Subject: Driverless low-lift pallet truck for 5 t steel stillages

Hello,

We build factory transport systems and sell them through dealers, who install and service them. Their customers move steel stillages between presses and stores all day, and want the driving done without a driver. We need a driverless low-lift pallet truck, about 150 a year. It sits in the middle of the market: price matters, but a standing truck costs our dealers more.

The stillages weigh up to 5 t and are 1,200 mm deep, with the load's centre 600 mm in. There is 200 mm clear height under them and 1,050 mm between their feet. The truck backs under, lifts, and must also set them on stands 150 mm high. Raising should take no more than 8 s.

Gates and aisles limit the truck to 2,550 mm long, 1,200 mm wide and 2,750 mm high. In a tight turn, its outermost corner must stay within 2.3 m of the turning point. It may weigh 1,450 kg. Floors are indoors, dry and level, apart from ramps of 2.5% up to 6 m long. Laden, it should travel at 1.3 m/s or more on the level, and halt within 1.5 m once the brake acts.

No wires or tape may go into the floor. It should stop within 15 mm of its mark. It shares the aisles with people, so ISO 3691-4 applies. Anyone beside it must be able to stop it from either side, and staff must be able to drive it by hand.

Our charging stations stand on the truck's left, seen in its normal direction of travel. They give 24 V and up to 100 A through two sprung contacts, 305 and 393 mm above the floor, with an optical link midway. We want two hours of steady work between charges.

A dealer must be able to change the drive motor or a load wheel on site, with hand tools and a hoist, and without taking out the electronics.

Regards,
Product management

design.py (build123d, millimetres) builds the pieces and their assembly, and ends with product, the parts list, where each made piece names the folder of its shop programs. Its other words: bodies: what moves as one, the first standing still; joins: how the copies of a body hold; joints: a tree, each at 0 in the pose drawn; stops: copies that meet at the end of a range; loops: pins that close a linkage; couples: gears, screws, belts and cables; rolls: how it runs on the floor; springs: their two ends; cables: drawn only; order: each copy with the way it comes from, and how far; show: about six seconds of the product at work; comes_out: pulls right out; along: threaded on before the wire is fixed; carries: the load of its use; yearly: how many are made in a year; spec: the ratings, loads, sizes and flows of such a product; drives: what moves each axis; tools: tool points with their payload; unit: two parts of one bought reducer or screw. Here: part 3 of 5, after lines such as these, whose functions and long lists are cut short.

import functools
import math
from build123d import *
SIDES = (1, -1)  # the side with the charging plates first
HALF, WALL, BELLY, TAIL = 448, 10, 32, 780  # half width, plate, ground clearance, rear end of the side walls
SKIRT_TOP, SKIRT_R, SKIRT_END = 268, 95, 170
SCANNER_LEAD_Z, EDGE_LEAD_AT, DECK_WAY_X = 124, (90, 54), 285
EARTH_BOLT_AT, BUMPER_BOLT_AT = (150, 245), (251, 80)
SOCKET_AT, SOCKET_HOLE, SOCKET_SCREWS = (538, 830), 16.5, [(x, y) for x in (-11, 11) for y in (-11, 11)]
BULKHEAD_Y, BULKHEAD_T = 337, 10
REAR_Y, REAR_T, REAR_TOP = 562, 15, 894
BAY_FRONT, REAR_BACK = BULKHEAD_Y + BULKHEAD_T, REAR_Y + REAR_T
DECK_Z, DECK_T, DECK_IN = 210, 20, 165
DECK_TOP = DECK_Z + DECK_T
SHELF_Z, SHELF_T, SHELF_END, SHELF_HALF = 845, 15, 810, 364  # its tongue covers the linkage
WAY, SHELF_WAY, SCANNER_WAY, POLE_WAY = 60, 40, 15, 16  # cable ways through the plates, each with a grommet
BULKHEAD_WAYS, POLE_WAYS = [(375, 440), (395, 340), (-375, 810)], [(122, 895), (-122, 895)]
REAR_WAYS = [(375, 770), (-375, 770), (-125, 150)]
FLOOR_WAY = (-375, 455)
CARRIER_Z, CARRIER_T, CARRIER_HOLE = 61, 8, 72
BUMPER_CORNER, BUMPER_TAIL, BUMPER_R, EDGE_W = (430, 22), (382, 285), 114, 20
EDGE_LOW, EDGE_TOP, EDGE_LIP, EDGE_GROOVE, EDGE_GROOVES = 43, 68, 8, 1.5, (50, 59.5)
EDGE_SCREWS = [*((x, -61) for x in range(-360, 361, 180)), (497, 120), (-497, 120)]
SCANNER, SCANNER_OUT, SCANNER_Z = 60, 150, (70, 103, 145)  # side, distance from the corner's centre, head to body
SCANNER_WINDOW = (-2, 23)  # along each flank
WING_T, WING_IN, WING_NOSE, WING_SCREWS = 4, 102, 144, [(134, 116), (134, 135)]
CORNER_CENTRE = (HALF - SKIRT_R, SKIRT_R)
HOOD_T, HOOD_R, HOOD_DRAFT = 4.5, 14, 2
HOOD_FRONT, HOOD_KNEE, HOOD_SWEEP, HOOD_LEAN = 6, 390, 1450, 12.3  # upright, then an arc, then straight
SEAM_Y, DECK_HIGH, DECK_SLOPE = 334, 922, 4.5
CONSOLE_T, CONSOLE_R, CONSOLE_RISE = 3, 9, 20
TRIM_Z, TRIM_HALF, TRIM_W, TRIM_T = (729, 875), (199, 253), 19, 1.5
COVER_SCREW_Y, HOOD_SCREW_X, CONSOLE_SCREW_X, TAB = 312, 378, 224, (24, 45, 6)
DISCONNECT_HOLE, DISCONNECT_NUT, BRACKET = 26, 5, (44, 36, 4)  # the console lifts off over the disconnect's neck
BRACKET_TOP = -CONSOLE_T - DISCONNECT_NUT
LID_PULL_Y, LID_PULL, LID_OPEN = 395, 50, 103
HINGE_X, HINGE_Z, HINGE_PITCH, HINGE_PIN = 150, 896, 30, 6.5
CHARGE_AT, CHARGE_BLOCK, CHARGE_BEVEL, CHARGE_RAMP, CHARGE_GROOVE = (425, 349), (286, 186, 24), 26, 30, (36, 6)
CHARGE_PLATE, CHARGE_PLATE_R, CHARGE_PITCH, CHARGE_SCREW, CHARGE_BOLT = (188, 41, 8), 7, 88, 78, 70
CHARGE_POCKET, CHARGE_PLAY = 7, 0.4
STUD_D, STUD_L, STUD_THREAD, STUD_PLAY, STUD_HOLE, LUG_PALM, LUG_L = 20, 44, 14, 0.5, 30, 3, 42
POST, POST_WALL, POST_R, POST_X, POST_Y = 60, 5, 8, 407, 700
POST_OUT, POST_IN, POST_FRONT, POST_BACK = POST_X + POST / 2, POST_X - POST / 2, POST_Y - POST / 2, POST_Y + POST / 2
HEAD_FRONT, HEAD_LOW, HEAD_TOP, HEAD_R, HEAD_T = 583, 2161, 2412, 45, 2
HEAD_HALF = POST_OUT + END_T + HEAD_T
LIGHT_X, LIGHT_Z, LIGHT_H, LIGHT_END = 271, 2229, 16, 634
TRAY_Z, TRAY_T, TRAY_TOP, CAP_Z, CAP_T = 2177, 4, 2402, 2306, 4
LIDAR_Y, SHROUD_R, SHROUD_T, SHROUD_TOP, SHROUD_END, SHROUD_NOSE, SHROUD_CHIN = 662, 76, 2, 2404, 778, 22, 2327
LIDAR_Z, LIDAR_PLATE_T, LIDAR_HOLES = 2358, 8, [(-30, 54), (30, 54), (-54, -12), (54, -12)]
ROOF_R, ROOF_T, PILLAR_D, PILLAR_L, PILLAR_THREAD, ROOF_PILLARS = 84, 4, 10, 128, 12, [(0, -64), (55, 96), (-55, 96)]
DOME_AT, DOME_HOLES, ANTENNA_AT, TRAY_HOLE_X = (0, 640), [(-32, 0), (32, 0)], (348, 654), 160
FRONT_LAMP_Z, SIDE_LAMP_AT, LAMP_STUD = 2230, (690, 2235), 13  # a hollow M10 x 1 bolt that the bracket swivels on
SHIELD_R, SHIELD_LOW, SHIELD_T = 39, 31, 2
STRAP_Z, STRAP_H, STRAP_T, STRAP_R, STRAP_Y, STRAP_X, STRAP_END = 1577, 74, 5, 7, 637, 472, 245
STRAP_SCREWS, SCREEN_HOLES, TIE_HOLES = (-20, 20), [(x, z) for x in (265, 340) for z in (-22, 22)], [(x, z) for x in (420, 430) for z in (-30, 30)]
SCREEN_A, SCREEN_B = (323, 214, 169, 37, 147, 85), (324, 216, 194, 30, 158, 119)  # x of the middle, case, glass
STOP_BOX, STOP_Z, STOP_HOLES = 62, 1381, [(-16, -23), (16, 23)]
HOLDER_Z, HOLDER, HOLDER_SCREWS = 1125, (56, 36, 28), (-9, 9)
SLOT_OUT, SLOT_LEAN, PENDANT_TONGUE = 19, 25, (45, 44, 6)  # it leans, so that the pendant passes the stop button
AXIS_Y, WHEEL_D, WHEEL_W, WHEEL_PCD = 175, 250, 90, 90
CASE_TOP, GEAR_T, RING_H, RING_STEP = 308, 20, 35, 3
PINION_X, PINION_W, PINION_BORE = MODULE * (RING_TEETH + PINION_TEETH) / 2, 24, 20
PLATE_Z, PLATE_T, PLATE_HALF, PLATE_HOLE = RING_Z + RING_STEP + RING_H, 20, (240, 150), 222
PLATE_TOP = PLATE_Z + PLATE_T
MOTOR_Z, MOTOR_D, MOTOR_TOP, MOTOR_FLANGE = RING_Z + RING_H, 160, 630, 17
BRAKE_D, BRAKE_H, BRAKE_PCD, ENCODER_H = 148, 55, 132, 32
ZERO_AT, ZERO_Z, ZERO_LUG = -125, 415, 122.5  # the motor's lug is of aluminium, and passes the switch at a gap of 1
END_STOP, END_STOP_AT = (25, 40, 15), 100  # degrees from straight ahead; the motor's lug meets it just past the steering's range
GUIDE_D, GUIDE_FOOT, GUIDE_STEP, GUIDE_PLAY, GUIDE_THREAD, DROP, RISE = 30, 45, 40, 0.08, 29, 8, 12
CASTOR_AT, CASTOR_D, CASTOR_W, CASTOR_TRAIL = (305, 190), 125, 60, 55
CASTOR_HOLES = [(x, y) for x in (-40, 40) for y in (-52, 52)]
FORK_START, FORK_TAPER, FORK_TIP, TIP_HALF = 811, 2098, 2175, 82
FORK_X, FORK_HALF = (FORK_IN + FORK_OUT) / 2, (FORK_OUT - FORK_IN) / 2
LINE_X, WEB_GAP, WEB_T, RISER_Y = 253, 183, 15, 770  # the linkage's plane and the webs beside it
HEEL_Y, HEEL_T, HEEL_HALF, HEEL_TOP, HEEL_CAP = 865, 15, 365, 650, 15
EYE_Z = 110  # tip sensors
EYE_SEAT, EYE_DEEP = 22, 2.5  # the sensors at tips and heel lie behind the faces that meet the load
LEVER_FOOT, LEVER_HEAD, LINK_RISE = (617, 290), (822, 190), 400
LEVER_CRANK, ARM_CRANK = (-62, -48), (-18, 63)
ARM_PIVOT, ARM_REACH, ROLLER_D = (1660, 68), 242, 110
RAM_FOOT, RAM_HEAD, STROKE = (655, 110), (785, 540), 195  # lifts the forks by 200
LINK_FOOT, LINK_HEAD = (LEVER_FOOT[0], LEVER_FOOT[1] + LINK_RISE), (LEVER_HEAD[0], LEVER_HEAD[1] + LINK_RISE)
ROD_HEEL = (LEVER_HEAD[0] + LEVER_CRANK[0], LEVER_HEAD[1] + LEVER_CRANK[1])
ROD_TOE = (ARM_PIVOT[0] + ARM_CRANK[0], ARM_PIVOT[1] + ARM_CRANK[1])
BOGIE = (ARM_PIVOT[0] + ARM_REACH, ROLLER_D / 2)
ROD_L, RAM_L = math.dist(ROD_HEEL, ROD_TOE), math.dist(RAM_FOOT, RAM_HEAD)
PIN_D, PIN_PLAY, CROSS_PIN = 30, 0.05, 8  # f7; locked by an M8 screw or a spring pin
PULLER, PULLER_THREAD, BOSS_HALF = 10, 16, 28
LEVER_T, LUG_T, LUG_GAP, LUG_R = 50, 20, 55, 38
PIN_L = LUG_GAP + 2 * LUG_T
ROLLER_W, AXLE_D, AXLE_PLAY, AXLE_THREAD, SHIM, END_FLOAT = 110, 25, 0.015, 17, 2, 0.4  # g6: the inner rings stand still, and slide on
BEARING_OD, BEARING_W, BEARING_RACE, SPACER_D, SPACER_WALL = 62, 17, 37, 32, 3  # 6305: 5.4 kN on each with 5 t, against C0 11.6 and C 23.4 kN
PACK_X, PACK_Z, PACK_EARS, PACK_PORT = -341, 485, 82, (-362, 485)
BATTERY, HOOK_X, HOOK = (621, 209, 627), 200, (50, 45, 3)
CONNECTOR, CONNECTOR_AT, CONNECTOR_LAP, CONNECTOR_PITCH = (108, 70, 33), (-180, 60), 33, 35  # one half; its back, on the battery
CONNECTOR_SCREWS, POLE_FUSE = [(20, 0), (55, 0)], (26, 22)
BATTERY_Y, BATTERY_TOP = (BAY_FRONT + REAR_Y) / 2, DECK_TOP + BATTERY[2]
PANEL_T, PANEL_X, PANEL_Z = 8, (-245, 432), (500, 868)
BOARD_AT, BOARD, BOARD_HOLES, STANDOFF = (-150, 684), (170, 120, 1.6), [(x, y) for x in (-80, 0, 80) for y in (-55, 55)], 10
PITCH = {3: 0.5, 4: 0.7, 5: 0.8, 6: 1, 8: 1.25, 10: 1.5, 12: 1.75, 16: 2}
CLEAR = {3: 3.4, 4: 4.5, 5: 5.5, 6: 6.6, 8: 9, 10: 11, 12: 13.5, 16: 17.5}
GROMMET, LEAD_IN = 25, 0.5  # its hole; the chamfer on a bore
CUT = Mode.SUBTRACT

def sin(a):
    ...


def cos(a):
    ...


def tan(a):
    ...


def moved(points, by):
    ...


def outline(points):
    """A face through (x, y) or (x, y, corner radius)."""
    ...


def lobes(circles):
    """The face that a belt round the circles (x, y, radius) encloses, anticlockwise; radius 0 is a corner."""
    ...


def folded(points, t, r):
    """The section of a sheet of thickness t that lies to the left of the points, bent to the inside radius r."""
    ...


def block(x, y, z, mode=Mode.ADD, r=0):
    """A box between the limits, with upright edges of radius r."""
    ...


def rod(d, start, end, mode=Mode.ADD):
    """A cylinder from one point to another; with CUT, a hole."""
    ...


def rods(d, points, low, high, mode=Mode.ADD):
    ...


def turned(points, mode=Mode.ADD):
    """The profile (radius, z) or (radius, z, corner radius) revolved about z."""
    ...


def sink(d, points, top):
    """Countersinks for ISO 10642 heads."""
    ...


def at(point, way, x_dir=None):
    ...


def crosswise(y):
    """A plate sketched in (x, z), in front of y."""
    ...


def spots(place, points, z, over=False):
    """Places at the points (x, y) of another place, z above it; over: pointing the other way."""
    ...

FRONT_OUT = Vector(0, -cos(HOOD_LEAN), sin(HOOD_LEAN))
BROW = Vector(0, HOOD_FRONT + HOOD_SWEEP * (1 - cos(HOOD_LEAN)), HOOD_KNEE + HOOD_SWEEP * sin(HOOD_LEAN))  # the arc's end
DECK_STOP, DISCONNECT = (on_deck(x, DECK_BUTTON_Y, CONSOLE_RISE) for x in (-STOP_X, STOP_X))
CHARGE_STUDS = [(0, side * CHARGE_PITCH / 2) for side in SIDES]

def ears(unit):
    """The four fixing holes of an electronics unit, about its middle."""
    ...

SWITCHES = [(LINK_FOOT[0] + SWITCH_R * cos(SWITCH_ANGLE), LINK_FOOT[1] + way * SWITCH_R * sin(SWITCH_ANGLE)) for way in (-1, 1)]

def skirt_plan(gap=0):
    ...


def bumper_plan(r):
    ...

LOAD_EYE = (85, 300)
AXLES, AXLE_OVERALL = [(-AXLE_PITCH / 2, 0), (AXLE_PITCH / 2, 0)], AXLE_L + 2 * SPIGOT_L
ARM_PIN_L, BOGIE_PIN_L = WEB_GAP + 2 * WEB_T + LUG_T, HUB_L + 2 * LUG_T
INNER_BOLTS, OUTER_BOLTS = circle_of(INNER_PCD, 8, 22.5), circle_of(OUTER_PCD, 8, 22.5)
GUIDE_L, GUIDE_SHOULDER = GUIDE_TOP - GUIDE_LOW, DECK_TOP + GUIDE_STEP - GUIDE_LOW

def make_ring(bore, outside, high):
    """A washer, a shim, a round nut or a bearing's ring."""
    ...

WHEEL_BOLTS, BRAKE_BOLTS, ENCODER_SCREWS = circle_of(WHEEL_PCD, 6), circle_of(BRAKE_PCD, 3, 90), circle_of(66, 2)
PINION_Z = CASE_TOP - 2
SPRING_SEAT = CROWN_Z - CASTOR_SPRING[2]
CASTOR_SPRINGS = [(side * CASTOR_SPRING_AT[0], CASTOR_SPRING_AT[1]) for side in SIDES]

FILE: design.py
def make_castor_wheel():
    half, r = CASTOR_W / 2, CASTOR_D / 2
    with BuildPart() as wheel:  # with a dished guard on each side
        turned([(10.05, -half), (26, -half), (46, 3 - half), (48, -half), (r, -half, 6), (r, half, 6), (48, half), (46, half - 3), (26, half), (10.05, half)])
    return wheel.part


def make_load_roller():
    half, r, seat = ROLLER_W / 2, ROLLER_D / 2, (BEARING_OD - 0.02) / 2  # N7
    with BuildPart() as roller:
        turned([(seat, -half), (r, -half, 3), (r, half, 3), (seat, half), (seat, half - BEARING_W), (27, half - BEARING_W), (27, BEARING_W - half), (seat, BEARING_W - half)])
    return roller.part


# ================================================================ bought hydraulics and electrics
RAM_PORTS, PISTON = (78, 300), (62, 112)


def ram_eye(z):
    rod(60, (0.5 - LUG_GAP / 2, 0, z), (LUG_GAP / 2 - 0.5, 0, z))


def make_cylinder_barrel():
    """Its foot's pin lies along x, the rod runs out along z."""
    with BuildPart() as barrel:
        ram_eye(0)
        turned([(0, 20), (24, 20), (24, 50), (41, 54), (41, 375), (36, 380), (0, 380)])
        for z in RAM_PORTS:
            rod(24, (-38, 0, z), (-56, 0, z))
            rod(9, (-56, 0, z), (0, 0, z), CUT)
        rods(70, [(0, 0)], PISTON[0], PISTON[1] + STROKE, CUT)
        rods(40.1, [(0, 0)], PISTON[1], 380, CUT)
        rod(PIN_D, (-30, 0, 0), (30, 0, 0), CUT)
    return barrel.part


def make_cylinder_rod():
    with BuildPart() as ram:
        low, high = PISTON
        turned([(0, low), (22, low), (22, low + 22), (34.95, low + 22), (34.95, high - 12), (22, high - 12), (22, high), (0, high)])  # with stop collars
        rods(40, [(0, 0)], PISTON[1], RAM_L - 18)
        ram_eye(RAM_L)
        rod(PIN_D, (-30, 0, RAM_L), (30, 0, RAM_L), CUT)
    return ram.part


PACK_OUT = 75  # its axis in front of the bulkhead


def make_pack_block():
    """Gear pump, check, relief, lowering and flow valves; its back lies on y = 0."""
    with BuildPart() as valves:
        block((-66, 66), (-2 * PACK_OUT + 10, 0), (-35, 35), r=4)
        block((-PACK_EARS - 13, PACK_EARS + 13), (-14, 0), (-25, 25))
        rod(38, (-30, -2 * PACK_OUT + 10, 0), (-30, -2 * PACK_OUT - 40, 0))  # lowering valve's coil
        rod(22, (30, -2 * PACK_OUT + 10, 0), (30, -2 * PACK_OUT - 15, 0))  # relief valve
        for side in SIDES:
            rod(CLEAR[10], (side * PACK_EARS, -14, 0), (side * PACK_EARS, 0, 0), CUT)
            rod(22, (PACK_PORT[0] - PACK_X + side * 15, 0, 0), (PACK_PORT[0] - PACK_X + side * 15, 24, 0))  # G3/8 unions
    return valves.part


def make_pack_motor():
    with BuildPart() as motor:
        turned([(0, 35), (64, 35), (64, 50), (60, 50), (60, 215), (63, 215), (63, 245, 8), (0, 245)])
        rod(52, (0, -85, 130), (0, -85, 195))  # its contactor
        block((-15, 15), (-70, -55), (145, 180))
        rods(9, [(-12, -85), (12, -85)], 195, 210)
    return motor.part


def make_pack_tank():
    with BuildPart() as tank:
        turned([(0, -35), (68, -35), (68, -215, 18), (0, -215)])
        block((-18, 18), (-108, -50), (-110, -70), r=12)
        rods(34, [(0, -90)], -70, -50)  # filler cap
    return tank.part


def make_battery_case():
    wide, deep, high = BATTERY
    with BuildPart() as case:
        block((-wide / 2, wide / 2), (-deep / 2, deep / 2), (0, high), r=5)
        block((5 - wide / 2, wide / 2 - 5), (5 - deep / 2, deep / 2 - 5), (5, high), CUT)
        rod(25, (-wide / 2, 0, high - 22), (wide / 2, 0, high - 22), CUT)  # lifting eyes
        block((CONNECTOR_AT[0], CONNECTOR_AT[0] + 75), (CONNECTOR_AT[1] - 35, deep / 2), (high - 8, high))  # the connector's ledge
        rods(6, moved(CONNECTOR_SCREWS, CONNECTOR_AT), high - 8, high, CUT)
    return case.part


CELL_X = [(k - 5.5) * (BATTERY[0] - 10) / 12 for k in range(12)]
POLE_AT, POLE_TOP = [(CELL_X[-1], -45), (CELL_X[0], -45)], BATTERY[2] - 20  # plus first


def make_battery_cells():
    wide, deep, high = BATTERY
    with BuildPart() as cells:
        block((5 - wide / 2, wide / 2 - 5), (5 - deep / 2, deep / 2 - 5), (5, high - 42))
        for left, right, way in zip(CELL_X, CELL_X[1:], SIDES * 6):
            block((left - 9, right + 9), (way * 45 - 9, way * 45 + 9), (high - 42, high - 28))  # links
            block(((left + right) / 2 - 1, (left + right) / 2 + 1), (-30, 30), (high - 46, high - 42), CUT)
        rods(28, [(x, 0) for x in CELL_X], high - 42, high - 20)  # relief valves
        rods(20, POLE_AT, high - 42, POLE_TOP)
        rods(8, POLE_AT[:1], POLE_TOP - 17, POLE_TOP, CUT)
    return cells.part


def make_pole_fuse():
    wide, high = POLE_FUSE
    with BuildPart() as fuse:
        block((-wide / 2, wide / 2), (-wide / 2, wide / 2), (0, high), r=4)
        rods(CLEAR[8], [(0, 0)], 0, high, CUT)
    return fuse.part


def connector_nose(mode, grip=0):
    long, wide, high = CONNECTOR
    block((long - CONNECTOR_LAP, long), (4 - wide / 2, wide / 2 - 4), (4 - grip, high - 4 + grip), mode)


def make_battery_socket():
    """The battery's half of the connector, along x."""
    long, wide, high = CONNECTOR
    with BuildPart() as half:
        block((0, long), (-wide / 2, wide / 2), (0, high), r=3)
        connector_nose(CUT)
        rods(CLEAR[6], CONNECTOR_SCREWS, 0, high, CUT)
    return half.part


def make_battery_plug():
    long, wide, high = CONNECTOR
    with BuildPart() as half:
        block((long, 2 * long - CONNECTOR_LAP), (-wide / 2, wide / 2), (0, high), r=3)
        connector_nose(Mode.ADD, 0.02)  # the contacts' grip
    return half.part


def make_unit(unit, fins=0, studs=0):
    """An electronics unit on its base plate, with cooling fins or with terminal studs."""
    wide, high, deep = unit[-3:]
    with BuildPart() as box:
        block((-wide / 2, wide / 2), (-high / 2, high / 2), (0, 4), r=3)
        block((2 - wide / 2, wide / 2 - 2), (14 - high / 2, high / 2 - 14), (4, deep - 12 * bool(studs)), r=5)
        for k in range(fins):
            x = (k - (fins - 1) / 2) * (wide - 30) / fins
            block((x - 3, x + 3), (8, high / 2 - 14), (deep - 10, deep), CUT)
        if studs:
            rods(12, [((k - (studs - 1) / 2) * 30, 12) for k in range(studs)], deep - 12, deep)
        rods(CLEAR[5], ears(unit), 0, 4, CUT)
    return box.part


SENSOR_L = 40


def make_barrel_sensor(d):
    """A threaded sensor: its collar seats on z = 0, its plug is at the back."""
    with BuildPart() as sensor:
        turned([(0, 1.5), (d / 2 + 2, 1.5), (d / 2 + 2, 0), (d / 2, 0), (d / 2, -SENSOR_L), (d / 2 - 2, -SENSOR_L), (d / 2 - 2, -SENSOR_L - 8), (0, -SENSOR_L - 8)])
    return sensor.part


def make_docking_sensor():
    with BuildPart() as sensor:
        add(make_barrel_sensor(12))
        block((-10, 10), (-16, 16), (0, 7), r=2)
    return sensor.part


# ================================================================ bought sensors and controls; each seats on z = 0
def make_lidar_body():
    with BuildPart() as body:
        block((-46, 46), (-46, 46), (0, 54), r=18)
        block((-38, 38), (40, 62), (0, 4), r=6)
        block((-62, 62), (-20, -4), (0, 4), r=6)
        turned([(0, 54), (42, 54), (36, 66), (0, 66)])
        rod(16, (0, 44, 24), (0, 62, 24))
        rods(CLEAR[5], LIDAR_HOLES, 0, 4, CUT)
    return body.part


def make_lidar_head():
    with BuildPart() as head:
        turned([(0, 66), (31, 66), (31, 117, 4), (0, 117)])
    return head.part

def make_scanner_body():
    """It looks along +x; z as fitted."""
    half, (_, low, high) = SCANNER / 2, SCANNER_Z
    with BuildPart() as body:
        block((-half, half), (-half, half), (low, high), r=6)
        block((half - 1, half), (-19, 19), (low + 7, high - 7), CUT)
        for side in SIDES:
            block(SCANNER_WINDOW, sorted((side * (half - 1), side * half)), (low + 7, high - 7), CUT)
        for x, z in WING_SCREWS:
            for side in SIDES:
                rod(4, (x - SCANNER_OUT, side * half, z), (x - SCANNER_OUT, side * (half - 9), z), CUT)
    return body.part


def make_scanner_head():
    low, high, _ = SCANNER_Z
    with BuildPart() as head:
        turned([(0, low), (22, low, 3), (26, high), (0, high)])
    return head.part


def make_scanner_display():
    with BuildPart() as display:
        block((SCANNER / 2 - 1, SCANNER / 2), (-19, 19), (SCANNER_Z[1] + 7, SCANNER_Z[2] - 7))
    return display.part


def make_scanner_window():
    with BuildPart() as window:
        block(SCANNER_WINDOW, (-0.5, 0.5), (SCANNER_Z[1] + 7, SCANNER_Z[2] - 7))
    return window.part


def make_safety_edge():
    with BuildPart() as edge:
        extrude(Pos(0, 0, EDGE_LOW) * bumper_plan(BUMPER_R), EDGE_TOP - EDGE_LOW)
        fillet([e for e in edge.edges() if e.bounding_box().size.Z < 1 and (e @ 0.5).Y < BUMPER_TAIL[1] - 1], 9)
        for z in EDGE_GROOVES:
            extrude(Pos(0, 0, z) * (bumper_plan(BUMPER_R + 1) - bumper_plan(BUMPER_R - EDGE_GROOVE)), EDGE_GROOVE, mode=CUT)
        extrude(Pos(0, 0, CARRIER_Z) * bumper_plan(BUMPER_R - EDGE_W), EDGE_W, mode=CUT)
        extrude(bumper_plan(BUMPER_R - EDGE_W), CARRIER_Z - EDGE_LIP, mode=CUT)
        extrude(bumper_plan(BUMPER_R - EDGE_W - 22), EDGE_TOP, mode=CUT)
        extrude(skirt_plan(1), EDGE_TOP, mode=CUT)
        rods(CLEAR[5], EDGE_SCREWS, 0, EDGE_TOP, CUT)
    return edge.part


LAMP_AIM = Pos(0, 6, 36) * Rot(28, 0, 0)  # it looks out and down


def make_lamp_body():
    with BuildPart() as body:
        block((-26, 26), (-20, 20), (0, 3), r=4)
        for side in SIDES:
            extrude(Plane.YZ.offset(side * 24.5) * lobes([(-14, 3, 0), (14, 3, 0), (6, 36, 13)]), 1.5, both=True)
            rod(10, (side * 26, 6, 36), (side * 29, 6, 36))  # the screws that it tilts on
        rods(10, [(0, 0)], -LAMP_STUD, 0)
        rod(48, (LAMP_AIM * Pos(0, 0, -16)).position, (LAMP_AIM * Pos(0, 0, 22)).position)
        rod(54, (LAMP_AIM * Pos(0, 0, 22)).position, (LAMP_AIM * Pos(0, 0, 52)).position)
        rod(46, (LAMP_AIM * Pos(0, 0, 48)).position, (LAMP_AIM * Pos(0, 0, 52)).position, CUT)
        rods(6, [(0, 0)], -LAMP_STUD, 3, CUT)  # its lead goes through the stud
    return body.part


def make_lamp_lens():
    with BuildPart() as lens:
        turned([(0, 48), (22.9, 48), (22.9, 53), (12, 58, 30), (0, 58)])
    return lens.part


def make_dome_base():
    with BuildPart() as base:
        turned([(0, 0), (42, 0), (42, 4), (23, 4), (23, 20), (0, 20)])
        rods(CLEAR[4], DOME_HOLES, 0, 4, CUT)
    return base.part


def make_dome_lens():
    with BuildPart() as lens:
        turned([(0, 20), (23, 20), (23, 44, 19), (0, 44)])
    return lens.part


def make_antenna():
    with BuildPart() as antenna:
        turned([(0, -12), (6, -12), (6, 0), (9, 0), (9, 6), (7, 8), (6, 96, 5), (0, 96)])
    return antenna.part


def make_light_strip():
    """It fills the slot round the header's corner, and is bonded behind it."""
    line = lambda inset, grow: [(LIGHT_X - grow, HEAD_FRONT + inset), (HEAD_HALF - inset, HEAD_FRONT + inset), (HEAD_HALF - inset, LIGHT_END + grow)]
    with BuildPart() as strip:
        extrude(folded(line(0, -2.3), HEAD_T, HEAD_R - HEAD_T), LIGHT_H / 2 - 0.5, both=True)
        extrude(folded(line(HEAD_T, 5), 5, HEAD_R - HEAD_T - 5), LIGHT_H / 2 + 6, both=True)
    return strip.part


def make_screen_case(screen):
    x, wide, high, deep, glass_w, glass_h = screen
    with BuildPart() as case:
        block((-wide / 2, wide / 2), (-high / 2, high / 2), (0, deep), r=9)
        fillet(case.edges().group_by(Axis.Z)[-1], 3)
        block((13 - wide / 2, wide / 2 - 13), (13 - high / 2, high / 2 - 13), (deep - 1.5, deep), CUT, r=3)
        block((-glass_w / 2, glass_w / 2), (-glass_h / 2, glass_h / 2), (deep - 4, deep), CUT)
        if screen == SCREEN_A:  # a raised band under the glass
            block((13 - wide / 2, wide / 2 - 13), (13 - high / 2, 29 - high / 2), (deep - 1.5, deep - 0.5))
        rods(4, screen_holes(screen), 0, 9, CUT)
    return case.part


def screen_holes(screen):
    side = 1 if screen == SCREEN_A else -1
    return [(side * (x - screen[0]), z) for x, z in SCREEN_HOLES]


def make_screen_glass(screen):
    *_, deep, wide, high = screen
    with BuildPart() as glass:
        block((-wide / 2, wide / 2), (-high / 2, high / 2), (deep - 4, deep - 2))
    return glass.part


def stop_box_part(low, high):
    half = STOP_BOX / 2
    with BuildPart() as box:
        block((-half, half), (-half, half), (low, high), r=6)
        rods(CLEAR[4], STOP_HOLES, 0, 60, CUT)
        rods(8.5, STOP_HOLES, 4, 60, CUT)
    return box.part


def make_stop_base():
    half = STOP_BOX / 2
    with BuildPart() as base:
        add(stop_box_part(0, 26))
        for side in SIDES:  # knock-outs for a gland
            add(at((side * (half - 1), 0, 13), (side, 0, 0)) * make_ring(18, 20.5, 1), mode=CUT)
    return base.part


def make_stop_lid():
    screws = [(-x, y) for x, y in STOP_HOLES]
    with BuildPart() as lid:
        add(stop_box_part(26, 52))
        rods(8.5, screws, 48, 52, CUT)
        rods(6.5, screws, 48, 50.5)
    return lid.part


def make_stop_head(high):
    with BuildPart() as head:
        turned([(0, 0), (14.5, 0), (14.5, high - 19), (20, high - 17), (20, high - 2, 5), (0, high)])
    return head.part


def make_panel_device(bezel, high, deep=44):
    """A 22 mm panel device: bezel above, threaded neck and contacts below."""
    with BuildPart() as device:
        turned([(0, high), (bezel / 2 - 1, high), (bezel / 2, high - 1), (bezel / 2, 0), (11, 0), (11, -16), (10, -16), (10, -deep), (0, -deep)])
    return device.part


def make_key():
    with BuildPart() as key:
        rods(19, [(0, 0)], 9, 13)
        extrude(Plane.YZ * lobes([(-4, 13, 0), (4, 13, 0), (0, 30, 12)]), 1.2, both=True)
        rod(5, (-2, 0, 35), (2, 0, 35), CUT)
    return key.part


DISCONNECT_STUDS = (-32, -62)


def make_disconnect_body():
    top = BRACKET_TOP - BRACKET[2]
    with BuildPart() as body:
        block((-30, 30), (-30, 30), (top - 68, top), r=5)
        turned([(0, top), (11, top), (11, 12), (4, 12), (4, 30), (0, 30)])
        for z in DISCONNECT_STUDS:
            rod(12, (-30, 0, z), (-44, 0, z))
    return body.part


def make_disconnect_knob():
    with BuildPart() as knob:
        turned([(4, 13), (15, 13), (16, 33), (25, 35, 3), (25, 52, 6), (0, 53), (0, 30), (4, 30)])
    return knob.part


def make_pendant_socket():
    """With the coupling nut of the pendant's plug."""
    with BuildPart() as socket:
        block((-16, 16), (-16, 16), (0, 4), r=3)
        turned([(0, -18), (8, -18), (8, 4), (12, 4), (12, 16), (10, 16), (10, 24), (0, 24)])
        rods(CLEAR[3], SOCKET_SCREWS, 0, 4, CUT)
    return socket.part


def make_pendant_plug():
    with BuildPart() as plug:
        turned([(0, 24), (10, 24), (10, 36), (5, 58), (0, 58)])
    return plug.part


def make_pendant():
    """About the holder's top: x out from the post, z up."""
    grip = lambda z: (58 - 0.1 * z, 0, z)
    with BuildPart() as pendant:
        extrude(Plane.XZ * outline([(7.5, 0), (HOLDER[2], 0), (74, -12, 4), (90, 96, 4), (32, 104, 6), (12, 55, 60)]), 30, both=True)
        extrude(Plane.XZ * outline([(70.6, -7), (80, -7), (95, 90), (85, 90)]), 26, both=True, mode=CUT)  # a rim shields the buttons
        for y in (-15, 0, 15):
            for z in (10, 30, 50, 70):
                rod(9, (71.6 + 0.148 * z - 2, y, z), (71.6 + 0.148 * z + 3, y, z - 0.7))
        for side in SIDES:  # the housing's screws
            rod(7, (58, side * 30, 80), (58, side * 27, 80), CUT)
        extrude(Plane.XZ * outline([(50, 96), (84, 94), (88, 128, 7), (54, 128, 7)]), 4, both=True)  # hanging loop
        extrude(Plane.XZ * outline([(58, 114, 2), (81, 114, 2), (82, 123, 3), (59, 123, 3)]), 4, both=True, mode=CUT)
        rod(34, grip(-4), grip(-118))
        for z in range(-20, -110, -12):  # ribs
            rod(36, grip(z), grip(z - 8))
        for k in range(8):  # strain relief
            rod(24 - k, grip(-118 - 9 * k), grip(-124 - 9 * k))
        rod(12, grip(-118), grip(-190))
        extrude(Plane.XZ * folded([(7.5, 0), (7.5, -80), (34, -116), (60, -116)], 5, 22), 12, both=True)  # finger guard
        with Locations(Plane((SLOT_OUT, 0, 0), x_dir=(0, 1, 0), z_dir=(cos(SLOT_LEAN), 0, -sin(SLOT_LEAN)))):
            Box(*PENDANT_TONGUE)
    return pendant.part


def make_lid_pull():
    with BuildPart() as pull:
        turned([(0, -22), (LID_PULL / 2, -22), (LID_PULL / 2, 0), (36, 0), (34, 3), (22, 3), (21, -16), (0, -16)])
        block((-22, 22), (-4, 4), (-5, 2))
    return pull.part


def hinge_leaf(way, spans):
    """Half of a 50 x 50 torque hinge whose pin runs along x."""
    with BuildPart() as leaf:
        block((-25, 25), sorted((way * 7, way * 25)), (0, 6))
        for span in spans:
            rod(13, (span[0], 0, HINGE_PIN), (span[1], 0, HINGE_PIN))
            block(span, sorted((0, way * 8)), (0.5, 6))
        rod(6 if way < 0 else 6.05, (-25, 0, HINGE_PIN), (25, 0, HINGE_PIN), Mode.ADD if way < 0 else CUT)
        places = [(x, way * HINGE_PITCH / 2) for x in (-HINGE_PITCH / 2, HINGE_PITCH / 2)]
        sink(5, places, 6)
        rods(5.3, places, 0, 6, CUT)
    return leaf.part


def make_hinge_fixed():
    return hinge_leaf(-1, [(-25, -10), (10, 25)])


def make_hinge_moving():
    return hinge_leaf(1, [(-9.9, 9.9)])


# ================================================================ places
X, Y, Z = Vector(1, 0, 0), Vector(0, 1, 0), Vector(0, 0, 1)
HERE, LINES = Pos(0, 0, 0), (LINE_X, -LINE_X)


def lugs(*lines):
    """Where the two plates of a clevis begin."""
    return [x for line in lines for x in (line + LUG_GAP / 2, line - LUG_GAP / 2 - LUG_T)]


def on_side(side, half, y, z):
    """On a face that looks to that side, upright."""
    return at((side * half, y, z), (side, 0, 0), (0, side, 0))


def both_faces(line, half, pivots):
    return [at((line + way * half, *pivot), (way, 0, 0), (0, 1, 0)) for pivot in pivots for way in SIDES]


def turned_over(z):
    return [Pos(0, 0, z), Pos(0, 0, z) * Rot(0, 180, 0)]


CORNERS = [Pos(side * CORNER_CENTRE[0], CORNER_CENTRE[1]) * Rot(0, 0, 45 * side - 90) for side in SIDES]
WINGS = [corner * crosswise(y) for corner in CORNERS for y in (SCANNER / 2 + WING_T, -SCANNER / 2)]
SCANNERS = [corner * Pos(SCANNER_OUT, 0) for corner in CORNERS]
SCANNER_SCREWS = [corner * at((x, way * (SCANNER / 2 + WING_T), z), (0, way, 0)) for corner in CORNERS for way in SIDES for x, z in WING_SCREWS]
TAB_PLACES = [Pos(side * x, BULKHEAD_Y, DECK_HIGH + rise + (BULKHEAD_Y - SEAM_Y) * tan(DECK_SLOPE) - t / cos(DECK_SLOPE))
              for x, rise, t in ((HOOD_SCREW_X, 0, HOOD_T), (CONSOLE_SCREW_X, CONSOLE_RISE, CONSOLE_T)) for side in SIDES]
# The bolts in the flanks take antistatic straps, which are left off
EARTH_PLACES = [on_side(side, HALF, *place) for side in SIDES for place in (EARTH_BOLT_AT, BUMPER_BOLT_AT)]
CHARGER = on_side(1, HALF, *CHARGE_AT)
CHARGE_SEAT, CHARGE_FLOOR = CHARGE_BLOCK[2] - CHARGE_POCKET, CHARGE_BLOCK[2] - CHARGE_GROOVE[1]
CHARGE_TOP = CHARGE_SEAT + CHARGE_PLATE[2]
CHARGE_LUGS = [place * Rot(0, 0, turn) for place, turn in zip(spots(CHARGER, CHARGE_STUDS, CHARGE_SEAT - STUD_L, over=True), (145, 200))]
WALL_SOCKET = on_side(1, HALF, *SOCKET_AT)
PANEL = crosswise(BULKHEAD_Y - PANEL_T)
PACK = Pos(PACK_X, BULKHEAD_Y - PACK_OUT, PACK_Z)
SOCKET, POLES = Pos(CONNECTOR_AT[0], BATTERY_Y + CONNECTOR_AT[1], BATTERY_TOP), spots(Pos(0, BATTERY_Y, DECK_TOP), POLE_AT, POLE_TOP)
BULKHEAD_GROMMETS, POLE_GROMMETS = (spots(crosswise(BAY_FRONT), ways, 0) for ways in (BULKHEAD_WAYS, POLE_WAYS))
WALL_GROMMETS = [*spots(crosswise(REAR_BACK), REAR_WAYS, 0), at((*FLOOR_WAY, DECK_TOP), -Z)]
SCANNER_GROMMETS = [corner * at((SKIRT_R, 0, SCANNER_LEAD_Z), -X) for corner in CORNERS]
HINGES = [at((side * HINGE_X, REAR_BACK, HINGE_Z), Y, -X) for side in SIDES]
LEAF = lambda way: [(x, way * HINGE_PITCH / 2) for x in (-HINGE_PITCH / 2, HINGE_PITCH / 2)]
LIDAR = Pos(0, LIDAR_Y, LIDAR_Z)
LAMPS = [at((0, HEAD_FRONT - SHIELD_T, FRONT_LAMP_Z), -Y, X), on_side(1, HEAD_HALF, *SIDE_LAMP_AT)]
DOME = at((*DOME_AT, TRAY_Z), -Z, X)
ANTENNAS = [at((side * ANTENNA_AT[0], ANTENNA_AT[1], TRAY_Z), -Z) for side in SIDES]
SCREENS = [at((side * screen[0], STRAP_Y, STRAP_Z), -Y, X) for side, screen in zip(SIDES, (SCREEN_A, SCREEN_B))]
STOP_BOXES = [on_side(side, POST_OUT, POST_Y, STOP_Z) for side in SIDES]
HOLDER_PLACE, PENDANT_WAY = on_side(1, POST_OUT, POST_Y, HOLDER_Z), Vector(sin(SLOT_LEAN), 0, cos(SLOT_LEAN))
ALONG_DECK = DISCONNECT.y_axis.direction
TRIM_PLACE = at(BROW + Vector(0, tan(HOOD_LEAN), 1) * (TRIM_Z[0] - BROW.Z), FRONT_OUT, X)

DRIVE, STEER = Pos(0, AXIS_Y, 0), Pos(PINION_X, AXIS_Y, PLATE_TOP)
CASTORS = [Pos(side * CASTOR_AT[0], CASTOR_AT[1], DECK_Z) for side in SIDES]
CASTOR_SEATS = [place for castor in CASTORS for place in spots(castor, CASTOR_SPRINGS, SPRING_SEAT)]
END_STOPS = [DRIVE * Rot(0, 0, 180 + side * END_STOP_AT) * crosswise(END_STOP[2] / 2) * Pos(PLATE_HOLE / 2 + 1, PLATE_TOP) for side in SIDES]
ZERO_SWITCH = at((ZERO_AT, AXIS_Y, ZERO_Z), X)
LIFT_SWITCHES = [at((LINE_X + LUG_GAP / 2, *place), -X) for place in SWITCHES]
EYES = [*(at((side * FORK_X, FORK_TIP - EYE_DEEP, EYE_Z), Y) for side in SIDES), at((LOAD_EYE[0], HEEL_Y + HEEL_T - EYE_DEEP, LOAD_EYE[1]), Y)]

RAM_WAY, ROD_WAY = Vector(0, *RAM_HEAD) - Vector(0, *RAM_FOOT), Vector(0, *ROD_TOE) - Vector(0, *ROD_HEEL)
RAM = at((0, *RAM_FOOT), RAM_WAY, X)
RODS = [at(Vector(line, *ROD_HEEL) + ROD_WAY / 2, X, ROD_WAY) for line in LINES]
ROD_EYES = [rod_place * Rot(0, 0, turn) * Pos(-ROD_L / 2, 0, z) for rod_place in RODS for turn in (0, 180) for z in lugs(0)]
ROLLERS = moved(AXLES, BOGIE)
LIFT_STEPS = [(50, 10.7), (95, 22), (130, 32.4), (165, 44.8), (STROKE, 58.3)]  # stroke, and how far the floor has turned the bogies in their arms
ROD_UP = X.cross(ROD_WAY).normalized()
# Pins: plane, pivot, the way that the screw or spring pin comes from, and how far from the pivot its end lies
LINK_PINS = [*((line, pivot, way, LUG_R) for pivot, way in ((LEVER_FOOT, Y), (LINK_FOOT, Y), (LEVER_HEAD, -Y), (LINK_HEAD, -Y)) for line in LINES), (0, RAM_FOOT, Y, LUG_R), (0, RAM_HEAD, -Y, LUG_R)]
ROD_PINS = [(line, pivot, ROD_UP, 25) for pivot in (ROD_HEEL, ROD_TOE) for line in LINES]
ARM_PINS = [(side * (LINE_X + LUG_T / 2), ARM_PIVOT, -Z, BOSS_HALF) for side in SIDES]
BOGIE_PINS = [(line, BOGIE, -Z, 25) for line in LINES]


def locked_end(line, end):
    """Pins go in from outside, the cylinder's from the far side. They are locked at their outer (1) or inner (-1) ends."""
    return X * (end if line > 0 else -end)


def pin_places(pins, length, end=1):
    return [at(Vector(line, *pivot) + locked_end(line, end) * length / 2, -locked_end(line, end), way) for line, pivot, way, _ in pins]


def lock_places(pins, length, end=1):
    return [at(Vector(line, *pivot) + locked_end(line, end) * (length - LUG_T) / 2 + way * reach, way) for line, pivot, way, reach in pins]


LOCK_SCREWS = lock_places(LINK_PINS, PIN_L, -1) + lock_places(ARM_PINS, ARM_PIN_L)
SPRING_PINS = lock_places(ROD_PINS, PIN_L) + lock_places(BOGIE_PINS, BOGIE_PIN_L)


# ================================================================ lists for the product
BLACK, RED, GRAPHITE = "#1c1d24 paint", "#e8352b paint", "#33353b paint"
S355, S235, DC01 = "structural steel S355", "mild steel S235", "steel DC01"
GEARBOX = "vertical drive gearbox, helical and spiral bevel, 24:1, 1000 N m, 2500 kg"
MOTOR = "induction traction motor 24 V 2.5 kW 2750 rpm with thermistor"
STEERING = "planetary gearbox 35:1 with servo motor 24 V 400 W and absolute safety encoder"
CYLINDER = "hydraulic cylinder 70 / 40 x 195, 230 bar, G3/8"
POWER_PACK = "hydraulic pump unit 24 V 2.2 kW, 7 l/min, relief 19 MPa, with contactor and lowering valve"
CASTOR, WHEEL = "sprung swivel castor 125 x 60, polyurethane, 700 kg, preload 1.2 kN, 90 N/mm", "drive wheel 250 x 90, polyurethane on cast iron, 1800 kg"
SLEWING, BRAKE = "four-point slewing ring 160 x 295 x 38, sealed", "spring-applied brake 24 V 40 W, 32 N m, with friction plate"
ENCODER, CELLS = "magnetic safety encoder 24 V, 1024 pulses", "valve-regulated (AGM) lead traction battery 24 V 250 Ah"
CORNER_SCANNER, NAVIGATOR = "laser scanner 270 degrees, 24 V 3 W", "navigation lidar 360 degrees, 24 V 10 W"
STOP_STATION, DECK_BUTTON = "emergency stop box 62 x 62, 2 NC, 24 V", "emergency stop button 22 mm, 2 NC, 24 V"
SPOT, BEACON, HINGE = "LED spot lamp 24 V 6 W on a tilting bracket", "LED beacon 24 V 2 W", "torque hinge 50 x 50, 2 N m, for M5"
TOUCH, MONITOR, KEY_SWITCH = "touchscreen monitor 7 inch, 24 V 7 W", "monitor 8 inch, 24 V 8 W", "key switch 22 mm, two contacts, 24 V 10 A"
PENDANT_PLUG = "circular flange socket with its plug, 12 poles"


def made(material, finish, *names, **more):
    return {name: {"folder": name.lower().replace(" ", "_"), "material": material, "finish": finish, **more} for name in names}


def unit(name, finish, grams, *threads, **more):
    return {"bought": name, "finish": finish, "grams": grams, **({"threads": sum(threads, [])} if threads else {}), **more}


def thread(d, start, end, points=((0, 0),), male=False, pitch=None):
    return [{"male": male, "d": d, "pitch": pitch or PITCH[d], "from": [x, y, start], "to": [x, y, end]} for x, y in points]


def copies(name, count=1, share=0, of=1):
    """The names of a piece's copies, or of one of several equal shares of them."""
    return [f"{name}-{k + 1}" for k in range(share * count // of, (share + 1) * count // of)]


def one(*names):
    return [f"{name}-1" for name in names]


def put(names, way=None, travel=0):
    names = [names] if isinstance(names, str) else names
    return {"put": names, "from": [round(v, 4) for v in way], "travel": travel} if way else {"put": names}


def in_turn(names, ways, travel):
    """A step for each copy, from its own way or all from one."""
    return [put(name, way, travel) for name, way in zip(names, ways if isinstance(ways, list) else [ways] * len(names))]


def group(name, steps, way=None, travel=0):
    return [{"group": name, "steps": steps}, put(f"@{name}", way, travel)]


def axis_of(place):
    return place.z_axis.direction


def joined(how, first, *others):
    return [[name, first, how] for names in others for name in ([names] if isinstance(names, str) else names)]


def pivot(name, on, moves, x, place, span=None, **more):
    return {"name": name, "type": "hinge", "on": on, "moves": moves, "at": [x, *place], "axis": [1, 0, 0], **({"range": span} if span else {}), **more}


def swivel(name, on, moves, x, y, z, **more):
    return {"name": name, "type": "hinge", "on": on, "moves": moves, "at": [x, y, z], "axis": [0, 0, 1], **more}


NECK, PANEL_NUT = thread(22, 0, -16, male=True, pitch=1.5), thread(22, 0, 5, pitch=1.5)
SENSOR_12, NUT_12 = thread(12, 0, -SENSOR_L, male=True, pitch=1), unit("thin panel nut M12x1, hexagon 17, 4 thick", "nickel", 4, thread(12, 0, 4, pitch=1))
SCANNER_THREADS = [{"male": False, "d": 4, "pitch": 0.7, "from": [x - SCANNER_OUT, side * SCANNER / 2, z], "to": [x - SCANNER_OUT, side * (SCANNER / 2 - 9), z]} for x, z in WING_SCREWS for side in SIDES]
FASTENERS = {
    "ISO7380 M8x20": ("Bonding screw",), "ISO7380 M8x30": ("Charging block screw",), "ISO4032 M8": ("Bonding nut",), "ISO7380 M5x16": ("Edge screw",),
    "ISO7380 M4x10": ("Scanner screw", "Screen screw", "Holder screw"), "ISO10642 M6x20": ("Charging plate screw",), "ISO10642 M8x20": ("Charging stud screw",),
    "ISO7380 M6x12": ("Cover screw", "Heel guard screw"), "ISO10642 M5x16": ("Hinge screw",), "ISO4032 M5": ("Hinge nut",), "ISO4762 M12x25": ("Foot screw",),
    "ISO7380 M5x8": ("Strip screw",), "ISO7380 M4x6": ("Header screw",), "ISO7380 M4x8": ("Beacon screw",),
    "ISO4762 M5x10": ("Lidar screw", "Unit screw", "Hood connector screw"), "ISO7380 M5x12": ("Roof screw",), "ISO7380 M5x10": ("Strap screw",), "ISO7380 M8x35": ("Lock screw",),
    "ISO4762 M4x10": ("Stop box screw",), "ISO4762 M16x35": ("Pillar screw",), "ISO4017 M16x30": ("Spring cap screw",), "ISO4762 M10x35": ("Outer ring screw",),
    "ISO4762 M10x90": ("Inner ring screw",), "ISO4017 M12x30": ("Wheel bolt",), "ISO4762 M6x70": ("Brake screw",), "ISO4762 M4x12": ("Encoder screw",),
    "ISO4762 M8x25": ("Steering motor screw",), "ISO4762 M8x16": ("Pinion screw", "Charging lug screw"), "ISO4762 M6x16": ("Electronics plate screw",), "ISO4762 M8x35": ("Pole screw",), "ISO4762 M6x40": ("Battery socket screw",),
    "ISO4762 M12x35": ("Castor screw",), "ISO10642 M10x20": ("Axle screw",), "ISO4762 M10x25": ("Power pack screw",), "ISO4762 M6x12": ("Hook screw", "Zero bracket screw"),
    "ISO4762 M3x6": ("Board screw",), "ISO7089 M6": ("Cover washer",), "ISO7089 M8": ("Charging block washer", "Charging lug washer"),
    "ISO4762 M3x10": ("Socket screw",), "ISO2338 10x30": ("Ring dowel",),
}
PIECES = {
    **made(S355, BLACK, "Skirt", "Near wall", "Far wall", "Bulkhead", "Rear wall", "Deck", "Battery floor", "Battery stop", "Shelf", "Link rib", "Ram rib", "Bumper carrier"),
    **made(S355, BLACK, "Drive plate", "Guide sleeve", "Steering stop", "Spring cap", "Screen strap", "Lever", "Link", "Rod bar", "Rod eye", "Arm hub", "Arm crank", "Arm cheek", "Bogie plate"),
    **made(S355, GRAPHITE, "Near fork", "Far fork", "Fork valance", "Fork nose", "Fork end", "Fork web", "Heel plate", "Heel cap", "Heel cheek", "Ram lug", "Pin boss"),
    **made(S235, BLACK, "Scanner wing", "Scanner guard", "Cover tab", "Battery hook", "Zero bracket", "Lidar roof", "Guard cap", "Disconnect bracket", "Heel screen", "Lamp shield"),
    **made(S235, GRAPHITE, "Near post", "Far post", "Post foot", "Post strip", "End plate", "Header tray", "Header cap", "Header back", "Lidar shroud", "Lidar plate", "Heel guard"),
    **made(S235, "steel", "Roller spacer"),
    **made(DC01, RED, "Lid", "Header cover"),
    **made("stainless steel 304", "stainless steel", "Tiller plate"),
    **made("ABS", "#e8352b plastic", "Hood", "Hood tongue"),
    **made("ABS", "#2b2c32 plastic", "Console"),
    **made("ABS", "#f2c21b plastic", "Trim"),
    **made("PETG", "#f2c21b plastic", "Pendant holder"),
    **made("acrylic", "#f6d05a plastic", "Corner reflector"),
    **made("acetal (POM)", "black plastic", "Charging block"),
    **made("copper", "copper", "Charging plate", "Charging stud"),
    **made("aluminium 5052-H32", "aluminium", "Electronics plate"),
    **made("FR4", "green", "Control board"),
    **made("alloy steel 42CrMo4", "steel", "Ring gear", "Pinion", "Link pin", "Rod pin", "Arm pin", "Bogie pin"),
    **made("steel C45", "blackened steel", "Guide pillar", "Roller axle"),
    **made("steel C45", "zinc steel", "Roof pillar"),
    **made("spring steel", "blackened steel", "Drive spring"),
    **{name: {"bought": size} for size, names in FASTENERS.items() for name in names},
    **{name: unit("flanged heavy-duty bush 30 x 34 x 26, flange 42, PTFE fabric on steel, 140 MPa swinging", "bronze", 46) for name in ("Lever bush", "Crank bush", "Arm bush")},
    **{name: unit("flanged composite bush 30 x 34 x 26, flange 42", "bronze", 46) for name in ("Link bush", "Guide bush")},
    "Bogie bush": unit("flanged composite bush 25 x 28 x 11.5, flange 35", "bronze", 15),
    "Spring pin": unit("slotted spring pin ISO 8752 8 x 50, heavy duty, 42.76 kN", "blackened steel", 11),
    "Roller shim": unit("shim ring 25 x 35 x 2, steel, DIN 988", "steel", 7),
    **{f"Roller bearing {ring}": unit("ball bearing 6305-2RS C3, 25 x 62 x 17", "steel", grams) for ring, grams in (("inner", 75), ("outer", 155))},
    "Pillar washer": unit("heavy washer DIN 7349 M16, 17 x 40 x 6", "zinc steel", 48),
    "Charging lug": unit("tubular cable lug 35-8, tinned copper", "nickel", 16, material="copper"),
    "Post plug": unit(f"blind rubber grommet for a {GROMMET} mm hole, {POST_WALL} mm panel", "black rubber", 3, material="rubber"),
    "Pinion washer": unit("large or penny washer ISO7093 M8, 24 x 2, zinc steel", "zinc steel", 6),
    **{f"{name} grommet": unit(f"rubber grommet for a {d} mm hole, {d} x {d - 5}, {t} mm panel", "black rubber", round(d * (t + 6) / 100, 1), material="rubber") for name, d, t in (
        ("Post", GROMMET, POST_WALL), ("Lidar", GROMMET, LIDAR_PLATE_T), ("Bulkhead", WAY, BULKHEAD_T), ("Pole", POLE_WAY, BULKHEAD_T),
        ("Wall", WAY, REAR_T), ("Shelf", SHELF_WAY, SHELF_T), ("Skirt", SCANNER_WAY, WALL))},
    "Standoff": unit("brass board spacer M3 x 10, male and female", "brass", 2, thread(3, 0, -6, male=True), thread(3, STANDOFF, STANDOFF - 7)),
    "Load roller": unit("load roller 110 x 110, polyurethane on steel, 1550 kg, for 6305 bearings", "#b5651d plastic", 3200),
    "Gearbox case": unit(GEARBOX, "cast iron", 19000, thread(10, CASE_TOP, CASE_TOP - 21, INNER_BOLTS)),
    "Gearbox input": unit(GEARBOX, "steel", 400),
    "Gearbox layshaft": unit(GEARBOX, "steel", 2200),
    "Gearbox output": unit(GEARBOX, "steel", 4200, thread(12, -24, -39, WHEEL_BOLTS)),
    "Drive wheel": unit(WHEEL, "cast iron", 6800),
    "Drive tyre": unit(WHEEL, "#b5651d plastic", 1900),
    "Slewing inner ring": unit(SLEWING, "steel", 5600),
    "Slewing outer ring": unit(SLEWING, "steel", 7100, thread(10, RING_STEP + RING_H, RING_STEP, OUTER_BOLTS)),
    "Traction stator": unit(MOTOR, "aluminium", 19000, thread(6, MOTOR_TOP, MOTOR_TOP - 16, BRAKE_BOLTS)),
    "Traction rotor": unit(MOTOR, "steel", 8000),
    "Brake plate": unit(BRAKE, "steel", 185),
    "Brake body": unit(BRAKE, "zinc steel", 3785, thread(4, BRAKE_H, BRAKE_H - 10, ENCODER_SCREWS)),
    "Brake disc": unit(BRAKE, "dark grey plastic", 415),
    "Encoder body": unit(ENCODER, "aluminium", 200),
    "Encoder magnet": unit(ENCODER, "steel", 30),
    "Steering motor": unit(STEERING, "black paint", 4600),
    "Steering rotor": unit(STEERING, "steel", 500),
    "Steering output": unit(STEERING, "steel", 1400, thread(8, PINION_Z - PLATE_TOP, PINION_Z - PLATE_TOP + 20)),
    "Castor plate": unit(CASTOR, "zinc steel", 2300, thread(12, 0, -14, CASTOR_HOLES)),
    "Castor fork": unit(CASTOR, "zinc steel", 2600),
    "Castor rocker": unit(CASTOR, "zinc steel", 1500),
    "Castor spring": unit(CASTOR, "blackened steel", 280),
    "Castor wheel": unit(CASTOR, "#b5651d plastic", 2400),
    "Cylinder barrel": unit(CYLINDER, "black paint", 7800),
    "Cylinder rod": unit(CYLINDER, "chrome", 4700),
    "Pump and valves": unit(POWER_PACK, "aluminium", 4400),
    "Pump motor": unit(POWER_PACK, "black paint", 11000),
    "Oil tank": unit(POWER_PACK, "#e9e4d4 plastic", 2500),
    "Battery case": unit(CELLS, "grey paint", 42000, thread(6, BATTERY[2], BATTERY[2] - 8, moved(CONNECTOR_SCREWS, CONNECTOR_AT))),
    "Battery cells": unit(CELLS, "dark grey plastic", 170000, thread(8, POLE_TOP, POLE_TOP - 17, POLE_AT[:1])),
    "Pole fuse": unit("battery terminal fuse 300 A", "black plastic", 45),
    **{name: unit("battery connector 350 A, two poles, keyed for 24 V", "red plastic", 260) for name in ("Battery socket", "Battery plug")},
    "Traction inverter": unit("traction inverter 24 V 350 A with key input, pre-charge and safe torque off, CAN", "black plastic", 1900),
    "Navigation computer": unit("fanless navigation computer 24 V 40 W", "aluminium", 1800),
    "Steering drive": unit("servo drive 24 V 50 A with key input, pre-charge and safe torque off, CAN", "aluminium", 550),
    "Safety controller": unit("two-channel safety controller 24 V 8 W with speed monitor and force-guided relay outputs", "yellow plastic", 650),
    "Converter": unit("DC/DC converter 24 V to 24 V 10 A with enable input", "aluminium", 600),
    "Router": unit("wireless client and Ethernet switch 24 V 8 W", "grey paint", 350),
    "Main fuse": unit("fuse 250 A in its holder", "black plastic", 180),
    "Charging fuse": unit("fuse 125 A in its holder", "black plastic", 180),
    "Fuse box": unit("fuse box with two feeds: 50 A, 20 A and 10 A", "black plastic", 200),
    "Contactor": unit("contactor 24 V 250 A with mirror contact, coil 12 W", "black plastic", 650),
    "Hood connector": unit("keyed connector with latch, 16 poles and Ethernet, socket and plug", "grey plastic", 150),
    "Safety edge": unit("contact safety edge 24 V, 8k2, moulded to shape", "#25262b rubber", 1300, material="rubber EPDM"),
    "Scanner body": unit(CORNER_SCANNER, "black plastic", 180, SCANNER_THREADS),
    "Scanner head": unit(CORNER_SCANNER, "black plastic", 60),
    "Scanner display": unit(CORNER_SCANNER, "#5fa8e8 plastic", 2),
    "Scanner window": unit(CORNER_SCANNER, "#5fa8e8 plastic", 1),
    "Lidar body": unit(NAVIGATOR, "black paint", 330),
    "Lidar head": unit(NAVIGATOR, "#d8261c plastic", 120),
    "Docking sensor": unit("optical docking sensor M12, 24 V", "#2f4f9f plastic", 30, SENSOR_12),
    **{name: unit("inductive switch M12, range 4 mm, 24 V", "nickel", 30, SENSOR_12) for name in ("Zero switch", "Lift switch")},
    **{name: NUT_12 for name in ("Zero switch nut", "Lift switch nut", "Docking sensor nut", "Antenna nut")},
    "Pallet sensor": unit("photoelectric sensor M16, 24 V", "black plastic", 45, thread(16, 0, -SENSOR_L, male=True, pitch=1)),
    "Pallet sensor nut": unit("thin panel nut M16x1, hexagon 22, 4 thick", "nickel", 6, thread(16, 0, 4, pitch=1)),
    "Antenna": unit("rod antenna 2.4 and 5 GHz, M12", "black plastic", 30, thread(12, 0, -12, male=True, pitch=1)),
    "Spot lamp": unit(SPOT, "black paint", 260, thread(10, 0, -LAMP_STUD, male=True, pitch=1)),
    "Lamp nut": unit("fine nut M10x1, hexagon 16, 8.4 thick", "zinc steel", 10, thread(10, 0, 8.4, pitch=1)),
    "Spot lamp lens": unit(SPOT, "#9aa0a8 plastic", 20),
    "Beacon base": unit(BEACON, "#55575e plastic", 60),
    "Beacon dome": unit(BEACON, "#b9bcc4 plastic", 25),
    "Light strip": unit("LED indicator strip 24 V 4 W in a diffuser", "#d5d7de plastic", 50),
    "Touch panel": unit(TOUCH, "black plastic", 800, thread(4, 0, 9, screen_holes(SCREEN_A))),

    "Touch panel glass": unit(TOUCH, "#dfe2ee plastic", 60),
    "Map monitor": unit(MONITOR, "black paint", 1400, thread(4, 0, 9, screen_holes(SCREEN_B))),
    "Map monitor glass": unit(MONITOR, "#8d97b8 plastic", 90),
    "Stop box base": unit(STOP_STATION, "black plastic", 70),
    "Stop box lid": unit(STOP_STATION, "#f2b91b plastic", 60),
    "Stop box head": unit(STOP_STATION, "#d8362e plastic", 30),
    "Deck stop body": unit(DECK_BUTTON, "#f2b91b plastic", 45, NECK),
    "Deck stop head": unit(DECK_BUTTON, "#d8362e plastic", 30),
    "Service port": unit("Ethernet panel socket 22 mm with cap", "black plastic", 30, NECK),
    "Reset button": unit("push button 22 mm, 1 NO, 24 V", "#f2c21b plastic", 35, NECK),
    "Key switch": unit(KEY_SWITCH, "chrome", 70, NECK),
    "Key": unit(KEY_SWITCH, "black plastic", 8),
    "Buzzer": unit("panel buzzer 22 mm, 24 V 1 W", "black plastic", 25, NECK),
    "Panel nut": unit("ring nut M22x1.5 for panel devices", "black plastic", 2, PANEL_NUT),
    "Disconnect": unit("battery disconnect switch 250 A", "black plastic", 480, thread(22, BRACKET_TOP - BRACKET[2], 12, male=True, pitch=1.5), thread(8, 30, 13, male=True)),
    "Bracket nut": unit("thin panel nut M22x1.5, hexagon 30, 5 thick", "nickel", 15, PANEL_NUT),
    "Disconnect nut": unit("round nut M22x1.5, 10 high", "chrome", 20, thread(22, 0, 10, pitch=1.5)),
    "Disconnect knob": unit("mushroom knob 50, M8", "#d8362e plastic", 45, thread(8, 13, 30)),
    "Pendant": unit("wired driving pendant 24 V, 12 keys on CAN, with a two-channel three-position enabling grip", "#3a3c44 plastic", 620),
    "Pendant socket": unit(PENDANT_PLUG, "nickel", 55),
    "Pendant plug": unit(PENDANT_PLUG, "black plastic", 15),
    "Lid pull": unit("round flush pull for a 50 mm hole", "chrome", 70, thread(LID_PULL, 0, -22, male=True, pitch=1.5)),
    "Lid pull nut": unit("ring nut M50x1.5", "zinc steel", 45, thread(LID_PULL, 0, 6, pitch=1.5)),
    "Hinge fixed leaf": unit(HINGE, "black paint", 50),
    "Hinge moving leaf": unit(HINGE, "black paint", 40),
}
for name, d, length, depth in (("Guide pillar", 16, GUIDE_L, GUIDE_THREAD), ("Roller axle", 10, AXLE_OVERALL, AXLE_THREAD), ("Charging stud", 8, STUD_L, STUD_THREAD)):
    PIECES[name]["threads"] = thread(d, 0, depth) + thread(d, length, length - depth)
PIECES["Roof pillar"]["threads"] = thread(5, -1.5, -LIDAR_PLATE_T - 2, male=True) + thread(5, PILLAR_L, PILLAR_L - PILLAR_THREAD)
PIECES["Arm pin"]["threads"] = [{"male": False, "d": CROSS_PIN, "pitch": PITCH[CROSS_PIN], "from": [PIN_D / 2, 0, LUG_T / 2], "to": [-PIN_D / 2, 0, LUG_T / 2]}]
PIECES["Link pin"]["threads"] = PIECES["Arm pin"]["threads"] + thread(PULLER, PIN_L, PIN_L - PULLER_THREAD)


def side_of_lift(k):
    """The linkage of the near (0) or far (1) fork: its bodies, joins, joints, loops and its order of assembly."""
    side, x, out = ("near", "far")[k], LINES[k], X * SIDES[k]
    mine = lambda name, count=2: copies(name, count, k, 2)
    pins = lambda name, *numbers: [f"{name}-{number + k}" for number in numbers]
    lever, link, bar, hub, crank = (mine(name)[0] for name in ("Lever", "Link", "Rod bar", "Arm hub", "Arm crank"))
    cheeks, plates, eyes = mine("Arm cheek", 4), mine("Bogie plate", 4), mine("Rod eye", 8)
    bushed = lambda name, count: [put(mine(name, count)[0::2], X, 30), put(mine(name, count)[1::2], -X, 30)]
    locked = lambda number, way, travel: [put(pins("Link pin", number), out, travel), put(pins("Lock screw", number), way, 40)]
    pinned = lambda number: [put(pins("Rod pin", number), out, 200), put(pins("Spring pin", number), ROD_UP, 110)]
    bodies = {
        f"{side} lever": [lever, *mine("Lever bush", 12)],
        f"{side} link": [link, *mine("Link bush", 8)],
        f"{side} rod": [bar, *eyes, *pins("Rod pin", 1, 3), *pins("Spring pin", 1, 3)],
        f"{side} arm": [hub, crank, *cheeks, *mine("Crank bush", 4), *mine("Arm bush", 4), *mine("Bogie pin"), *pins("Spring pin", 5)],
        f"{side} bogie": [*plates, *mine("Bogie bush", 4), *mine("Roller axle", 4), *mine("Roller bearing inner", 8), *mine("Roller spacer", 4), *mine("Roller shim", 8), *mine("Axle screw", 8)],
    }
    joins = [*joined("press", lever, mine("Lever bush", 12)), *joined("press", link, mine("Link bush", 8)), *joined("press", crank, mine("Crank bush", 4)),
             *joined("weld", bar, eyes), *joined("weld", hub, crank, cheeks),
             *([*pair, "press"] for pair in (*zip(mine("Arm bush", 4), cheeks), *zip(mine("Bogie bush", 4), plates)))]
    joints = [
        pivot(f"{side} lever", "chassis", f"{side} lever", x, LEVER_FOOT),
        pivot(f"{side} link", "chassis", f"{side} link", x, LINK_FOOT),
        pivot(f"{side} rod", f"{side} lever", f"{side} rod", x, ROD_HEEL),
        pivot(f"{side} arm", "fork frame", f"{side} arm", x, ARM_PIVOT),
        pivot(f"{side} bogie", f"{side} arm", f"{side} bogie", x, BOGIE, [0, 59], after={"lift": STROKE}, holds_by="load"),  # it rocks freely, and the floor keeps it level
    ]
    loops = [{"between": pair, "at": [x, *place], "axis": [1, 0, 0]} for pair, place in (([f"{side} link", "fork frame"], LINK_HEAD), ([f"{side} rod", f"{side} arm"], ROD_TOE))]
    rollers = []
    for n, place in enumerate(ROLLERS, 2 * k):
        name, axle, roller = f"roller {n + 1}", f"Roller axle-{n + 1}", f"Load roller-{n + 1}"
        inner, outer, shims = (copies(part, 8, n, 4) for part in ("Roller bearing inner", "Roller bearing outer", "Roller shim"))
        bodies[name] = [roller, *outer]
        joins += joined("press", roller, outer)
        joints.append(pivot(name, f"{side} bogie", name, x, place))
        steps = [put(roller), put([inner[0], outer[0]], X, 25), put(f"Roller spacer-{n + 1}", -X, 100), put([inner[1], outer[1]], -X, 25), put(axle, X, 125), *in_turn(shims, [X, -X], 10)]
        rollers += group(name, steps, -X, 20)
    bogie = [put(plates[0]), *rollers, put(plates[1], -X, 20), *bushed("Bogie bush", 4), *bushed("Axle screw", 8)]
    arm = [put(hub), put(crank, Vector(0, *ARM_CRANK).normalized(), 60), *in_turn(cheeks, [X, -X], 30), *bushed("Crank bush", 4), *bushed("Arm bush", 4),
           *group(f"{side} bogie", bogie, -Z, 90), put(mine("Bogie pin"), out, 190), put(pins("Spring pin", 5), -Z, 60)]
    train = [put(bar), *in_turn(eyes, [X, -X] * 2, 30), *group(f"{side} arm", arm, Y, 80), *pinned(3),
             *group(f"{side} lever", [put(lever), *bushed("Lever bush", 12)], Z, 90), *pinned(1)]
    into_fork = [*group(f"{side} linkage", train, -Z, 300), put(mine("Arm pin"), out, 320), put(pins("Lock screw", 11), -Z, 40), *locked(5, -Y, 210),
                 *group(f"{side} link", [put(link), *bushed("Link bush", 8)], -Y, 100), *locked(7, -Y, 210)]
    onto_chassis = locked(1, Y, 110) + locked(3, Y, 110)
    return {"bodies": bodies, "joins": joins, "joints": joints, "loops": loops, "into fork": into_fork, "onto chassis": onto_chassis}


NEAR, FAR = side_of_lift(0), side_of_lift(1)
PINNED = [*copies("Rod pin", 4), *copies("Bogie pin", 2)]
FORK_PLATES = [*one("Near fork", "Far fork", "Heel plate", "Heel cap"), *copies("Fork valance", 4), *copies("Fork nose", 2), *copies("Fork end", 2), *copies("Fork web", 4), *copies("Heel cheek", 4), *copies("Ram lug", 2), *copies("Pin boss", 2)]
UNITS = [*one("Traction inverter", "Navigation computer", "Steering drive", "Safety controller", "Converter", "Router", "Main fuse", "Charging fuse", "Fuse box"), *copies("Contactor", 2)]
